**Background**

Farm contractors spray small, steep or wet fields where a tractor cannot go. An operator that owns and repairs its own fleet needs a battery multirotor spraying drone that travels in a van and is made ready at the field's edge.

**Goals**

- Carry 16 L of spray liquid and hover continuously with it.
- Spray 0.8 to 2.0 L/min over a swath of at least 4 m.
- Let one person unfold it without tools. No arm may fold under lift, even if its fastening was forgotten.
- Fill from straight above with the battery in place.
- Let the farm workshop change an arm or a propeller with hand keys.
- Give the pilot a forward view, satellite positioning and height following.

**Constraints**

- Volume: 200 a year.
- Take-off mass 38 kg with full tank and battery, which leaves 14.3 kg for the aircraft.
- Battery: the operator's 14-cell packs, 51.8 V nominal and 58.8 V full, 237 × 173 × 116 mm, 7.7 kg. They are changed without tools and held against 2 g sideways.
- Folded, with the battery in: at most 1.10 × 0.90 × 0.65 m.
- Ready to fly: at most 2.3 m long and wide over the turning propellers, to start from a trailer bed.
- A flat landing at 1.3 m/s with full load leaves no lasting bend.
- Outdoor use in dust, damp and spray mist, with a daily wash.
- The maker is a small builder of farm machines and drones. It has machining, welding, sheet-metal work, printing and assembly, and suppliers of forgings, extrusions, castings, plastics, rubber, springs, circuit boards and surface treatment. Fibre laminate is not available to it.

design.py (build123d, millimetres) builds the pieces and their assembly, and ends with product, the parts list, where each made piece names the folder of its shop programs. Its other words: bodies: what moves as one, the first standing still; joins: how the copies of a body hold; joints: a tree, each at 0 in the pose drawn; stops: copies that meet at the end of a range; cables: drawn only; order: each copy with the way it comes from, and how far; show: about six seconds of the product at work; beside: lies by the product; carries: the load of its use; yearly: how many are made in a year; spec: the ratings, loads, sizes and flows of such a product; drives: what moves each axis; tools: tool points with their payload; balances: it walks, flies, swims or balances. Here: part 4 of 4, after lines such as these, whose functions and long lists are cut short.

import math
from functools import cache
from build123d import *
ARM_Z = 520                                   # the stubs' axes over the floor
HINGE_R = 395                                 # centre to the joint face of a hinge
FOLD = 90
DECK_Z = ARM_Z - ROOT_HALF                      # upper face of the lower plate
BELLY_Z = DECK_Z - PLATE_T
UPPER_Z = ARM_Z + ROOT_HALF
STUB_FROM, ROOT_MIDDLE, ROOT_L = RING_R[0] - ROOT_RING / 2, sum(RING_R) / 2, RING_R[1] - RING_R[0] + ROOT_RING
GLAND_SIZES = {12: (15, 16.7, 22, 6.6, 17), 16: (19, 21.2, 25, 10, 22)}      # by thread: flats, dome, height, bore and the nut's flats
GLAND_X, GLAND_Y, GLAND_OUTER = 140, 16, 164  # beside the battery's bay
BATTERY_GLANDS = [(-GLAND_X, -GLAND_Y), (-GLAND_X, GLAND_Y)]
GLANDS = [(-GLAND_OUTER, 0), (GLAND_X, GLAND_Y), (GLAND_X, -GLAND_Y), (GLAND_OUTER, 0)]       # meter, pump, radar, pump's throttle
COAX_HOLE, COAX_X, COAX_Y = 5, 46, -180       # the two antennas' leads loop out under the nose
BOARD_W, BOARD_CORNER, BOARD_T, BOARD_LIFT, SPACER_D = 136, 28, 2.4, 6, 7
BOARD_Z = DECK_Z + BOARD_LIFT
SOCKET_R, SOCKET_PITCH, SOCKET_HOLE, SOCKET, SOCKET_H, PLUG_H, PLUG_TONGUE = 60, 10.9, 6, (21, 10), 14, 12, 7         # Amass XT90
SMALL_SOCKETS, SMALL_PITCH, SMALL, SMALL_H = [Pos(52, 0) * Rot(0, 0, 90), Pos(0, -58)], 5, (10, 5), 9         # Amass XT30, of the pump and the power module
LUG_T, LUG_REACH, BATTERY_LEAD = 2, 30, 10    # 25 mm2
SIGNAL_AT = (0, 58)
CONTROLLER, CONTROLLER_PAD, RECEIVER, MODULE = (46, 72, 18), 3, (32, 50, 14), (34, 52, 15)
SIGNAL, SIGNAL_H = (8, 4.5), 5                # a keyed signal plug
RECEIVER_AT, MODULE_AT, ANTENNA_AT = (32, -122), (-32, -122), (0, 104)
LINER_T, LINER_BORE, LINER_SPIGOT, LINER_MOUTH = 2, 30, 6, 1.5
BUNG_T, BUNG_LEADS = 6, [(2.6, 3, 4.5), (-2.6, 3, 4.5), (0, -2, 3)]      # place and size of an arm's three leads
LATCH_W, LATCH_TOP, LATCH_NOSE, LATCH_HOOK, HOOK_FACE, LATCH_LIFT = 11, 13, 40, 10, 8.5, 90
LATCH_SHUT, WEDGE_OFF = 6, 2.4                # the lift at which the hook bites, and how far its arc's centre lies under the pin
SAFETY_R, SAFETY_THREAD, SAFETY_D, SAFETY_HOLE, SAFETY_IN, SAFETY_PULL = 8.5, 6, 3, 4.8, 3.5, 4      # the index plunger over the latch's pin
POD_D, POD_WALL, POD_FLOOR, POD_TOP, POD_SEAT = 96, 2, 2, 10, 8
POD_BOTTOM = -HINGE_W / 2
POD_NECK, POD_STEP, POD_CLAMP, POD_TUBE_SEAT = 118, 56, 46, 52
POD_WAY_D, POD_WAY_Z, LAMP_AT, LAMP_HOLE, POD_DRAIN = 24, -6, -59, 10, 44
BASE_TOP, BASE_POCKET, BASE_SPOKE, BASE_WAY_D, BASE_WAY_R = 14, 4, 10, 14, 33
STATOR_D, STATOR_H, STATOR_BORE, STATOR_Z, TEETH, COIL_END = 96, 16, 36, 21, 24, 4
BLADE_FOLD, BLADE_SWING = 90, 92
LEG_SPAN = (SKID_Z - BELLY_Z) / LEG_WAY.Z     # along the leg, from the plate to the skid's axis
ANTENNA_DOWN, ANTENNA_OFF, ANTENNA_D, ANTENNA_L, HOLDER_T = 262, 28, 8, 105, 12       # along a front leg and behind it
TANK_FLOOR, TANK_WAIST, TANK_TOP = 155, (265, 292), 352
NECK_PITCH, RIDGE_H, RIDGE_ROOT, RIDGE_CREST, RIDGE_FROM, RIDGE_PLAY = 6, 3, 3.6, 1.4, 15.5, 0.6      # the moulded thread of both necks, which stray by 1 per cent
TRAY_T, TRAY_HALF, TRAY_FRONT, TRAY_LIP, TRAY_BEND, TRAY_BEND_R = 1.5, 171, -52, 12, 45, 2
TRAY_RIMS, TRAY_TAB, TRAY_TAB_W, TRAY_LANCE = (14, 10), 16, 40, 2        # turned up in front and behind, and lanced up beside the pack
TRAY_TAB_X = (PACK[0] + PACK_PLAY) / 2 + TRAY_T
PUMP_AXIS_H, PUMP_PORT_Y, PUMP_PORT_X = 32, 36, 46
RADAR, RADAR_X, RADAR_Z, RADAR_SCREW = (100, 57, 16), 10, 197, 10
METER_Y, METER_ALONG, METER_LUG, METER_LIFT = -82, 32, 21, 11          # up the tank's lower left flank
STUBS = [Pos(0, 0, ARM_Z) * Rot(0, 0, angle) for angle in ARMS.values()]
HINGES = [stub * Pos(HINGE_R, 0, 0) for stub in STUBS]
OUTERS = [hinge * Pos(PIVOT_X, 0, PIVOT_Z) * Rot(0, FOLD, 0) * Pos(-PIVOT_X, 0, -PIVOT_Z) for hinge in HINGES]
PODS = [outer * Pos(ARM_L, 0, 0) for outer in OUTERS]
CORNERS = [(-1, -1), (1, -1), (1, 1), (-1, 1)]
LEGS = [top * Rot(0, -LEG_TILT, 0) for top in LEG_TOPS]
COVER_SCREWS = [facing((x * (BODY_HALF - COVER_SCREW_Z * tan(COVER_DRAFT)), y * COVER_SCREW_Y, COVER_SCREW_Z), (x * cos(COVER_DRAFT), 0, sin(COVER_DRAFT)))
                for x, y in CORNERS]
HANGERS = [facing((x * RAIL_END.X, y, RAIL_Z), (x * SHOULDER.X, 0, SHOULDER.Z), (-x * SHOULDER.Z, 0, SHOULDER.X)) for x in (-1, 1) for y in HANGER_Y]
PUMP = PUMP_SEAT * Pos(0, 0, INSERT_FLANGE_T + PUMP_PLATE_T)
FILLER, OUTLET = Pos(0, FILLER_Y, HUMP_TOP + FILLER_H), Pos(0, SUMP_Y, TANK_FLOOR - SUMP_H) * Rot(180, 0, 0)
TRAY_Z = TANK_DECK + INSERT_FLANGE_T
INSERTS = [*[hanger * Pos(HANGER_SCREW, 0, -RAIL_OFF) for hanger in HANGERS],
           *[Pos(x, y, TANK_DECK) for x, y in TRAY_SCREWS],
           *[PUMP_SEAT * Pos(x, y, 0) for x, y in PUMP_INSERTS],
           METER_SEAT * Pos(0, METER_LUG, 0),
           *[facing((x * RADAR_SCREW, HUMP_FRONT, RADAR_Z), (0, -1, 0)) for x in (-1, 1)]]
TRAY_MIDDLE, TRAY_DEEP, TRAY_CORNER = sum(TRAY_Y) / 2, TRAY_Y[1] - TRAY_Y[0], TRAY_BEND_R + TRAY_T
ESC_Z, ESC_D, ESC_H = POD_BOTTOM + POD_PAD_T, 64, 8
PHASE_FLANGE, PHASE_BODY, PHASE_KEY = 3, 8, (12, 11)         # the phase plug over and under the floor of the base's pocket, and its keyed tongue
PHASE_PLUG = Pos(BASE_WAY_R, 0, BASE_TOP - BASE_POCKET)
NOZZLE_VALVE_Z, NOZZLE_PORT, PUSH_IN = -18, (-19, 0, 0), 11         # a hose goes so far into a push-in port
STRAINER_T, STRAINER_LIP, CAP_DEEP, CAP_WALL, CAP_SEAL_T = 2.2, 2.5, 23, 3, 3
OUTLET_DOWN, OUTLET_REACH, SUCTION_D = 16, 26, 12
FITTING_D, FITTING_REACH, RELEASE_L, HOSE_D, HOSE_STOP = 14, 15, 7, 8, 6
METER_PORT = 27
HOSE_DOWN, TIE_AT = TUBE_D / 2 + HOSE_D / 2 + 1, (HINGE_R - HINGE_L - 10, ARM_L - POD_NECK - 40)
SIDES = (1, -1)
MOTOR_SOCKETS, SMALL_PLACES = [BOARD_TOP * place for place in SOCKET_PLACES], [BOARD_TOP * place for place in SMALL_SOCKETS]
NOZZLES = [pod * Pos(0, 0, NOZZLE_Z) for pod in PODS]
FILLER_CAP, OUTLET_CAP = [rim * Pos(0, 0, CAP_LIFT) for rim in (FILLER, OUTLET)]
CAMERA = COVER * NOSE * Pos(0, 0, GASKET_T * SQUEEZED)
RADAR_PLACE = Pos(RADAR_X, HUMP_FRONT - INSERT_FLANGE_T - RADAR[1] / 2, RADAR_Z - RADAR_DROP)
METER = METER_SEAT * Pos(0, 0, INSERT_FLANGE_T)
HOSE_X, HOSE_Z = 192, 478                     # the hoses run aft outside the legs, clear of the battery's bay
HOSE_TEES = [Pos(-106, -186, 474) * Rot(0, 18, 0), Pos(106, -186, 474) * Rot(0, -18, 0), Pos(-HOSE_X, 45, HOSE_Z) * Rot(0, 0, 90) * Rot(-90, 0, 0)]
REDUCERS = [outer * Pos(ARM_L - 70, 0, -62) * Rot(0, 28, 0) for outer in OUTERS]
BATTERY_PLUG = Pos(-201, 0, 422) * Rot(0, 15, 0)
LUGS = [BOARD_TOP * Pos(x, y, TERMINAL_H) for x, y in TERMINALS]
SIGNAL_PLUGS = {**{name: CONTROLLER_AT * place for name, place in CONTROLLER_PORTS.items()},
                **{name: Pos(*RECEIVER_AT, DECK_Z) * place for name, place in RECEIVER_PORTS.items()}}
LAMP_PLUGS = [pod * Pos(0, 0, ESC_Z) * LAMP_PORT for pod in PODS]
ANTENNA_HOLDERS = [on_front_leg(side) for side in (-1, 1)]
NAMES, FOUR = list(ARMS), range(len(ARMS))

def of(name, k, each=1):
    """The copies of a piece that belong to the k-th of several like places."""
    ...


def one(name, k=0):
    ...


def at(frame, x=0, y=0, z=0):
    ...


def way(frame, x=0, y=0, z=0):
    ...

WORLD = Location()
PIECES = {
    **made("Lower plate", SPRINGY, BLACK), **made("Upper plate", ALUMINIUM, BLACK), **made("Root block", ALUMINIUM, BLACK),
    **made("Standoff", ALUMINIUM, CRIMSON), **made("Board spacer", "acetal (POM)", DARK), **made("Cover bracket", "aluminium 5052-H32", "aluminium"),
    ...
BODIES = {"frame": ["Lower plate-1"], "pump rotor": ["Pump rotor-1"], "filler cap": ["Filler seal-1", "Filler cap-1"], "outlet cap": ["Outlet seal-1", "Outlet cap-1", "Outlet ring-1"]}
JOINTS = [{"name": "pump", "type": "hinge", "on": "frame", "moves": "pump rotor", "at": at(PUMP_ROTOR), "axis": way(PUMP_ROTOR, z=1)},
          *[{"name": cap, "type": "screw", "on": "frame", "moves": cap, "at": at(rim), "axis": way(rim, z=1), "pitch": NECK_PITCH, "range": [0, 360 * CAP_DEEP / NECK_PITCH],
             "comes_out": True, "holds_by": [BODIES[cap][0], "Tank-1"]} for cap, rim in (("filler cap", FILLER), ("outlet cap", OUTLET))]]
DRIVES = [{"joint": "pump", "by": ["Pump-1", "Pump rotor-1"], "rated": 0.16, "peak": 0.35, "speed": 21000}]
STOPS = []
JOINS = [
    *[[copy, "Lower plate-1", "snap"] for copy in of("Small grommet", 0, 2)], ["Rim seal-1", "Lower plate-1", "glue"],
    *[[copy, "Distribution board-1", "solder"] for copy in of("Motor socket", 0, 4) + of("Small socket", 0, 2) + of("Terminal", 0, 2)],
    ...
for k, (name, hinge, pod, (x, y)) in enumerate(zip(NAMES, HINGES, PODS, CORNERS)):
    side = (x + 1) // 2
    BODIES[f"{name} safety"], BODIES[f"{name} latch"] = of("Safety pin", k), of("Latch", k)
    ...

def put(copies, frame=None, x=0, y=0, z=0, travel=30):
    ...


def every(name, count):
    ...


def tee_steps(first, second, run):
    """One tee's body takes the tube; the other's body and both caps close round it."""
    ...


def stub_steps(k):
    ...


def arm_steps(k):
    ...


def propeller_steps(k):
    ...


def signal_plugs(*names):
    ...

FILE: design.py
TANK_STEPS = [
    put("Tank-1"), *[put([one("Tank boss", i), one("Tank insert", i)], place, z=1, travel=20) for i, place in enumerate(INSERTS)],
    put("Strainer-1", WORLD, z=1, travel=70),
    *[{**put(BODIES[cap], rim, z=1, travel=CAP_DEEP + 5), "lead": NECK_PITCH, "at": at(rim)} for cap, rim in (("filler cap", FILLER), ("outlet cap", OUTLET))],
    {"group": "tray", "steps": [put("Battery tray-1"), put(every("Tray pad", 2), WORLD, z=1), {"put": every("Strap", 2), "in_place": "tied"}]}, put("@tray", WORLD, z=1), put(every("Tray screw", 4), WORLD, z=1, travel=14),
    put("Pump bracket-1", PUMP, z=1), put(every("Pump bracket screw", 4), PUMP, z=1, travel=14), put(["Pump-1", "Pump rotor-1"], PUMP, z=1),
    put(every("Pump screw", 4), PUMP, z=1, travel=8),
    put("Flow meter-1", METER, z=1), put("Meter screw-1", METER, z=1, travel=14),
    {"group": "radar", "steps": [put("Radar-1"), put("Radar bracket-1", WORLD, z=1), put(every("Radar screw", 2), WORLD, z=1, travel=10)]},
    put("@radar", WORLD, y=-1), put(every("Radar bracket screw", 2), WORLD, y=-1, travel=12)]

ORDER = [
    put("Lower plate-1"), put(["Rim seal-1", *every("Small grommet", 2)], WORLD, z=1),
    put(every("Battery gland", 2), WORLD, z=-1), put(every("Battery gland nut", 2), WORLD, z=1, travel=10),
    put(every("Gland", len(GLANDS)), WORLD, z=-1), put(every("Gland nut", len(GLANDS)), WORLD, z=1, travel=10),
    put(every("Cover bracket", 4), WORLD, z=1), put(every("Bracket screw", 4), WORLD, z=-1, travel=10),
    put(every("Leg socket", 4), WORLD, z=-1), put(every("Socket screw", 16), WORLD, z=1, travel=10),
    put(every("Standoff", 4), WORLD, z=1), put(of("Standoff screw", 0, 4), WORLD, z=-1, travel=14), put(every("Board spacer", 4), WORLD, z=1),
    {"group": "board", "steps": [put("Distribution board-1"), put(every("Motor socket", 4) + every("Small socket", 2) + every("Terminal", 2), WORLD, z=1)]}, put("@board", WORLD, z=1),
    put(every("Board screw", 4), WORLD, z=1, travel=20), put(every("Board nut", 4), WORLD, z=-1, travel=10),
    put(["Damping pad-1", "Receiver-1", "Power module-1"], WORLD, z=1), put("Flight controller-1", WORLD, z=1),
    put("Small plug-2", WORLD, z=1), *signal_plugs("power", "receiver", "voltage", "link", "supply"),
    *[step for k in FOUR for step in ({"group": f"stub {k + 1}", "steps": stub_steps(k)}, put(f"@stub {k + 1}", WORLD, z=1, travel=60))],
    put(of("Plate screw", 0, 16), WORLD, z=-1, travel=12), put("Upper plate-1", WORLD, z=1),
    put(of("Plate screw", 1, 16), WORLD, z=1, travel=12), put(of("Standoff screw", 1, 4), WORLD, z=1, travel=14),
    put("Satellite antenna-1", WORLD, z=1), *signal_plugs("satellite"),
    *[step for k, (leg, (x, y)) in enumerate(zip(LEGS, CORNERS)) for step in (
        put(one("Leg", k), leg, z=-1, travel=40), put(one("Leg bolt", k), leg, y=-x * y, travel=38), put(one("Leg nut", k), leg, y=x * y, travel=10))],
    *[step for i, place in enumerate(ANTENNA_HOLDERS) for step in (put(one("Antenna holder", i), place, z=-1, travel=LEG_SPAN - ANTENNA_DOWN),
                                                                   put(one("Receiver antenna", i), place, z=1, travel=ANTENNA_L))],
    *[step for side, (front, rear) in enumerate(((0, 3), (1, 2))) for step in (
        {"group": f"rail {side + 1}", "steps": [put(one("Rail", side)), *[put(copy, WORLD, y=y, travel=80) for copy, y in zip(of("Hanger", side, 2), (-1, 1))]]},
        *tee_steps(front, rear, f"@rail {side + 1}"), *tee_steps(front + 4, rear + 4, one("Skid", side)))],
    {"group": "cross bar", "steps": [put("Cross bar-1"), *[put(one("Cross bar end", i), WORLD, x=x) for i, x in enumerate((-1, 1))]]},
    put("@cross bar", WORLD, y=1, travel=240), put(every("Cross bar screw", 2), WORLD, z=1, travel=20),
    *[put(one(piece, k), WORLD, y=y, travel=travel) for piece, travel in (("Skid sleeve", 200), ("Skid cap", 20)) for k, (x, y) in enumerate(CORNERS)],
    {"group": "tank", "steps": TANK_STEPS}, put("@tank", WORLD, z=-1, travel=160), *[put(one("Hanger screw", i), place, z=1, travel=44) for i, place in enumerate(HANGERS)],
    *[put([one("Hose tee", i), *of("Tee ring", i, 3)], WORLD, z=-1) for i in range(3)], put("Small plug-1", WORLD, z=1), *signal_plugs("pump", "radar", "meter"),
    put("Battery plug-1", WORLD, x=-1), put(every("Lug", 2), WORLD, z=1, travel=12), put(every("Terminal screw", 2), WORLD, z=1, travel=16),
    *[step for k, hinge in enumerate(HINGES) for step in (
        {"group": f"arm {k + 1}", "steps": arm_steps(k)}, put(f"@arm {k + 1}", hinge, x=1, travel=40),
        put(one("Pivot pin", k), hinge, y=1, travel=50), put(one("Pivot screw", k), hinge, y=-1, travel=14),
        put(one("Motor plug", k), WORLD, z=1), *signal_plugs(NAMES[k]), put(one("Bung", k), hinge, x=1, travel=15))],
    {"put": every("Cable tie", 8), "in_place": "tied"},
    {"group": "cover", "steps": [put("Cover-1"), put(["Camera-1", "Camera gasket-1", "Camera lens-1", *every("Lamp", 2)], CAMERA, z=1), put(every("Camera screw", 2), CAMERA, z=-1, travel=10)]},
    *signal_plugs("camera"), put("@cover", WORLD, z=1, travel=90), *[put(one(piece, i), place, z=1, travel=10) for i, place in enumerate(COVER_SCREWS) for piece in ("Sealing washer", "Cover screw")],
    *[step for k, pod in enumerate(PODS) for step in (
        {"group": f"propeller {k + 1}", "steps": propeller_steps(k)}, put(f"@propeller {k + 1}", pod, z=1), put(of("Hub screw", k, 4), pod, z=1))],
    put(["Hand controller-1", *every("Aerial", 2), "Phone holder-1"], WORLD, y=-1),
]


def cable(d, finish, *points):
    """Each point: its body, its frame, its place in that frame and its direction there."""
    return {"d": d, "finish": finish, "through": [[body, at(frame, *place), way(frame, *heading)] for body, frame, place, heading in points]}


def fixed(d, finish, *points):
    return cable(d, finish, *[("frame", *point) if len(point) == 3 else ("frame", WORLD, *point) for point in points])


OUT, BACK, AFT, FORE, UP, DOWN = (1, 0, 0), (-1, 0, 0), (0, 1, 0), (0, -1, 0), (0, 0, 1), (0, 0, -1)
RED, LEAD, HOSE = "red rubber", "black rubber", "#e6e8ec plastic"
PLUG_TOP = BOARD_Z + BOARD_T + SOCKET_H + PLUG_H - ARM_Z
PORT = FITTING_REACH + RELEASE_L


def leaving(place, port):
    """A hose's points from its stop in a fitting out through the release ring."""
    return [(place, tuple(Vector(port) * reach), port) for reach in (HOSE_STOP, PORT + 2)]


def entering(place, port):
    return [(place, point, tuple(-Vector(heading))) for place, point, heading in reversed(leaving(place, port))]


def out_of(name):
    return SIGNAL_PLUGS[name], (0, 0, SIGNAL_H), UP


def into(name):
    return SIGNAL_PLUGS[name], (0, 0, SIGNAL_H), DOWN


def arm_cables(k):
    arm, stub, outer, pod = f"{NAMES[k]} arm", STUBS[k], OUTERS[k], PODS[k]

    def along(y, z):
        return [("frame", stub, (STUB_FROM + 15, y, z), OUT), *[("frame", stub, (HINGE_R - x, y, z), OUT) for x in (12, LINER_T)],
                (arm, outer, (4, y, z), OUT), (arm, pod, (-POD_NECK, y, z), OUT), (arm, pod, (-POD_D / 2 - 8, y, z + POD_WAY_Z - 3), OUT)]

    return [
        *[cable(d, colour, ("frame", stub, (SOCKET_R, side * SOCKET_PITCH / 2, PLUG_TOP), UP), ("frame", stub, (SOCKET_R + 14, side * SOCKET_PITCH / 2, PLUG_TOP + 14), OUT),
                *along(y, z), (arm, pod, (-ESC_D / 2, side * SOCKET_PITCH / 2, ESC_Z + 5), OUT)) for (y, z, d), side, colour in zip(BUNG_LEADS, SIDES, (RED, LEAD))],
        cable(3, LEAD, ("frame", *out_of(NAMES[k])), ("frame", stub, (SOCKET_R, CORNERS[k][0] * CORNERS[k][1] * -15, -4), OUT),
              *along(*BUNG_LEADS[2][:2]), (arm, pod, (-ESC_D / 2, 0, ESC_Z + 2), OUT)),
        *[cable(4.5, LEAD, (arm, pod * PHASE_PLUG, (x, y, PHASE_FLANGE), UP), (arm, pod, (BASE_WAY_R + x, y, STATOR_Z - COIL_END + 1), UP))
          for x, y in ((3, 0), (-1.5, 2.6), (-1.5, -2.6))],
        cable(2, LEAD, (arm, LAMP_PLUGS[k], (0, 0, SIGNAL_H), UP), (arm, pod, (-30, 9, 5), BACK), (arm, pod, (-47, 7.5, -3), (-1, 0, -0.6)),
              (arm, pod, (LAMP_AT, 2, POD_BOTTOM + 4), DOWN), (arm, pod, (LAMP_AT, 2, POD_BOTTOM), DOWN)),
        cable(6, HOSE, *[(arm, *point) for point in leaving(REDUCERS[k], OUT)], (arm, pod, (NOZZLE_PORT[0] - 2, 0, -125), DOWN),
              *[(arm, NOZZLES[k], (NOZZLE_PORT[0], 0, z), DOWN) for z in (2, -PUSH_IN)])]


def through_gland(place):
    return [((*place, z), DOWN) for z in (DECK_Z + 6, BELLY_Z - GLAND_SIZES[16][2])]


def down_the_side(i, y):
    """Through a gland, outside the battery's bay and inside the rail, round the tank's waist."""
    side = math.copysign(1, GLANDS[i][0])
    return [*through_gland(GLANDS[i]), ((side * 175, y + 8, 410), (side * 0.4, -0.4, -1)), ((side * 188, y, 350), (side * 0.1, 0, -1)),
            ((side * 197, y, 312), (side * 0.5, 0, -1)), ((side * 205, y, 278), DOWN)]


def coax(side, holder):
    """Out in a loop under the nose, along the belly and down behind a front leg."""
    return fixed(2, LEAD, ((RECEIVER_AT[0] + 11 * side, RECEIVER_AT[1] - RECEIVER[1] / 2, DECK_Z + 8), FORE), ((side * (COAX_X - 4), COAX_Y + 9, DECK_Z + 13), (0.5 * side, -1, 0)),
                 *[((side * COAX_X, COAX_Y, z), DOWN) for z in (DECK_Z + 2, BELLY_Z - 2)], ((side * 58, COAX_Y, BELLY_Z - 10), (side, 0, 0)),
                 ((side * 82, COAX_Y + 12, BELLY_Z - 2), (side * 0.6, 1, 0)), ((side * 100, -120, BELLY_Z - 5), AFT), ((side * 118, -52, BELLY_Z - 5), (side, 0.6, 0)),
                 *[(holder, (x, side * y, z), DOWN) for x, y, z in ((26, 0, 225), (15, 4, 160), (0, 16, 100), (0, 16, 45), (ANTENNA_OFF, 0, 4))])


def arm_hose(k, *start):
    """It passes beside the pivot, where folding hardly changes its length."""
    arm, side = f"{NAMES[k]} arm", (-1) ** k
    return cable(HOSE_D, HOSE, *[("frame", *point) for point in start], ("frame", STUBS[k], (TIE_AT[0] - 40, 0, -HOSE_DOWN - 2), OUT),
                 ("frame", STUBS[k], (TIE_AT[0], 0, -HOSE_DOWN), (1, 0.3 * side, -0.25)), ("frame", HINGES[k], (-36, 28 * side, -29), (1, 0.4 * side, 0.1)),
                 (arm, OUTERS[k], (24, 35 * side, -26), OUT), (arm, OUTERS[k], (110, 22 * side, -32), (1, -0.25 * side, 0)),
                 (arm, OUTERS[k], (TIE_AT[1], 0, -HOSE_DOWN), OUT), *[(arm, *point) for point in entering(REDUCERS[k], BACK)])


# Supply rails
#   51.8 V (58.8 V full), 100 A in hover and 320 A peak: the battery, not fitted, through the anti-spark plug (the isolator) and two 25 mm2 leads, whose lugs are
#     bolted to the distribution board. The pack carries its own cell protection and short-circuit fuse; each controller limits its motor's current.
#     Four XT90 sockets feed the speed controllers by 12 AWG pairs (25 A in hover, 80 A peak); two XT30 sockets, each behind a 3 A fuse, feed the pump (1.2 A)
#     and the power module (0.4 A).
#   5 V, 2 A from the power module: flight controller, and through it satellite antenna, radar and flow meter.
#   12 V, 0.7 A from the power module: receiver, and through it the camera with its lamps, whose lead is long enough to lay the cover aside.
#   Each speed controller takes its throttle from the flight controller by a signal lead, feeds its navigation lamp, and drives its stator through the phase plug
#     and three 12 AWG tails (38 A in hover, 80 A peak). An arm's leads are drawn in with their plugs on and seated through the upper plate's window.
#   The pump takes its supply by one lead and its throttle from the flight controller by another. Pump, meter and radar have sealed plugs at their cases,
#     and the antennas' leads snap onto the receiver.
#   There is no stop button: the radio disarms the motors, and the plug isolates them.
# Liquid: sump, 12 mm hose, pump, meter, three tees and 8 mm hose to the reducers, 6 mm to the nozzles; 0.8 L/min at 0.8 bar to 2 L/min at 4.8 bar (0.15 N m at the pump).
#   Behind a blocked tip the pump's bypass opens at 8 bar (0.24 N m), under the 10 bar of the fittings.
BOARD_FACE = BOARD_Z + BOARD_T
CABLES = [
    *[wire for k in FOUR for wire in arm_cables(k)],
    *[fixed(BATTERY_LEAD, LEAD, (place, (-LUG_REACH, 0, BATTERY_LEAD / 2), BACK), ((x + 30, y, DECK_Z + 36), BACK), *through_gland((x, y)), ((x, y, 416), DOWN),
            ((x - 31, 0.9 * y, 384), BACK), (BATTERY_PLUG, (0, 0.8 * y, 0), UP)) for place, (x, y) in zip(LUGS, BATTERY_GLANDS)],
    fixed(2.5, RED, (SMALL_PLACES[1], (SMALL_PITCH / 2, 0, 2 * SMALL_H), UP), ((-10, -78, 536), FORE), ((MODULE_AT[0] + 6, MODULE_AT[1] + 18, DECK_Z + 15), DOWN)),
    fixed(2.5, LEAD, (SMALL_PLACES[1], (-SMALL_PITCH / 2, 0, 2 * SMALL_H), UP), ((-15, -78, 536), FORE), ((MODULE_AT[0], MODULE_AT[1] + 18, DECK_Z + 15), DOWN)),
    fixed(3, LEAD, ((MODULE_AT[0] + 12, MODULE_AT[1] + MODULE[1] / 2, DECK_Z + 10), AFT), ((-13, -68, 513), AFT), into("power")),
    fixed(3, LEAD, out_of("link"), ((21, -68, 513), AFT), into("receiver")),
    fixed(2.5, LEAD, ((MODULE_AT[0] + MODULE[0] / 2, MODULE_AT[1] + 10, DECK_Z + 8), OUT), into("supply")),
    fixed(4, LEAD, out_of("camera"), ((RECEIVER_AT[0], -166, 516), UP), ((14, -164, 550), BACK), ((-48, -164, 550), BACK), ((-65, -164, 533), DOWN),
          ((-48, -160, 516), OUT), ((-20, -156, 518), (1, 0, 0.4)), (CAMERA, (0, 0, -18), UP), (CAMERA, (0, 0, 0), UP)),
    fixed(3, LEAD, ((0, ANTENNA_AT[1] - 25, UPPER_Z + 6), FORE), ((-6, 58, 536), DOWN), into("satellite")),
    fixed(2, RED, ((*SIGNAL_AT, BOARD_FACE + 6), UP), into("voltage")),
    *[coax(side, holder) for side, holder in zip((-1, 1), ANTENNA_HOLDERS)],
    fixed(5, LEAD, (SMALL_PLACES[0], (0, 0, 2 * SMALL_H), UP), ((72, 2, 539), OUT), ((132, 7, 533), OUT), *down_the_side(3, -39), ((160, -44, 217), (-1, 0, -1)),
          ((100, -20, 157), (-1, 1, -1)), ((70, 60, 148), AFT), (PUMP, (-24, 0, 24), OUT)),
    fixed(3, LEAD, out_of("pump"), ((120, GLAND_Y, 518), OUT), *down_the_side(1, -32), ((160, -37, 217), (-1, 0, -1)),
          ((102, -13, 158), (-1, 1, -1)), ((76, 60, 146), AFT), (PUMP, (-24, 8, 24), OUT)),
    fixed(3, LEAD, out_of("radar"), ((120, -GLAND_Y, 518), OUT), *down_the_side(2, -46), ((152, -78, 209), (-1, -0.6, -1)), ((96, -140, 160), (-1, -1, 0)),
          (RADAR_PLACE, (30, RADAR[1] / 2, -8), FORE)),
    fixed(3, LEAD, out_of("meter"), ((-100, 0, 512), BACK), ((-132, -6.5, 519), BACK), ((-150, -3, 517), (-1, 0.3, -0.2)), *down_the_side(0, -46), ((-160, -70, 216), (1, -0.3, -1)),
          (METER, (0, 14, 2 * METER_LIFT - 6), FORE)),
    fixed(SUCTION_D, HOSE, *[(OUTLET_CAP, (OUTLET_REACH + x, 0, OUTLET_DOWN), OUT) for x in (-PUSH_IN, 6)], ((84, 30, 130), (0.3, 1, 0.3)), ((92, 105, 160), (0, 1, 0.3)),
          *[(PUMP, (x - PUMP_PORT_X, PUMP_PORT_Y, PUMP_AXIS_H), OUT) for x in (-1, PUSH_IN)]),
    fixed(HOSE_D, HOSE, *[(PUMP, (PUMP_PORT_X + x, PUMP_PORT_Y, PUMP_AXIS_H), OUT) for x in (-PUSH_IN, 1)], ((-112, 80, 162), FORE),
          *[(METER, (x - METER_PORT, 0, METER_LIFT), OUT) for x in (-1, PUSH_IN)]),
    fixed(HOSE_D, HOSE, *[(METER, (METER_PORT + x, 0, METER_LIFT), OUT) for x in (-PUSH_IN, 1)], ((-146, -136, 194), (-1, 0, 1)), ((-190, -70, 238), (-0.3, 1, 0.4)), ((-208, 0, 282), (0, 0.4, 1)),
          ((-197, 14, 312), (0.5, 0.4, 1)), ((-189, 34, 356), (0, 0.4, 1)), *entering(HOSE_TEES[2], AFT)),
    fixed(HOSE_D, HOSE, *leaving(HOSE_TEES[2], BACK), ((-HOSE_X, -80, HOSE_Z), FORE), *entering(HOSE_TEES[0], AFT)),
    fixed(HOSE_D, HOSE, *leaving(HOSE_TEES[0], OUT), ((0, -186, 459), OUT), *entering(HOSE_TEES[1], BACK)),
    arm_hose(0, *leaving(HOSE_TEES[0], BACK)), arm_hose(1, *leaving(HOSE_TEES[1], OUT)),
    arm_hose(2, *leaving(HOSE_TEES[1], AFT), *[(WORLD, (HOSE_X, y, HOSE_Z), AFT) for y in (-80, 80)]), arm_hose(3, *leaving(HOSE_TEES[2], OUT)),
]

SPREAD = {f"{name} blade {i}": BLADE_FOLD for name in NAMES for i in (1, 2)}
product = {
    "name": "Folding four-rotor crop-spraying drone, 16 L",
    "yearly": 200,
    "pieces": PIECES, "bodies": BODIES, "joins": JOINS, "joints": JOINTS, "stops": STOPS, "drives": DRIVES, "order": ORDER, "cables": CABLES,
    "tools": [{"on": "Tank-1", "at": [0, 0, TANK_WAIST[0]], "payload_kg": 16}],
    "balances": True,                         # it flies
    "beside": ["Hand controller-1", *every("Aerial", 2), "Phone holder-1"],
    "carries": [{"on": ["Tank-1"], "newtons": 160}, {"on": ["Battery tray-1"], "newtons": 76}],
    "show": [{"move": {f"{name} safety": SAFETY_PULL for name in NAMES}, "seconds": 0.2},
             {"move": {f"{name} latch": LATCH_LIFT for name in NAMES}, "seconds": 0.4},
             {"move": {f"{name} fold": FOLD for name in NAMES}, "seconds": 1.3},
             {"move": {f"{name} latch": LATCH_SHUT for name in NAMES}, "seconds": 0.4},
             {"move": {f"{name} safety": 0 for name in NAMES}, "seconds": 0.2},
             {"move": SPREAD, "seconds": 1},
             {"light": True, "seconds": 0.3},
             {"move": {"pump": 2160, **{f"{name} rotor": 1440 * (-1) ** k for k, name in enumerate(NAMES)}}, "seconds": 3, "steady": True}],
    "spec": {"grams": 14300 + 640,
             "volts": 51.8,
             "loads": [{"on": "Battery tray-1", "newtons": 150, "way": [1, 0, 0], "at": [TRAY_TAB_X - TRAY_T, TRAY_MIDDLE, TRAY_Z + TRAY_TAB / 2]}],      # the pack at 2 g sideways
             "flows": [{"of": "water", "bar": 0.02, "in": at(FILLER, z=-10), "out": at(OUTLET_CAP, OUTLET_REACH - 2, 0, OUTLET_DOWN), "bore": 8}]},
}
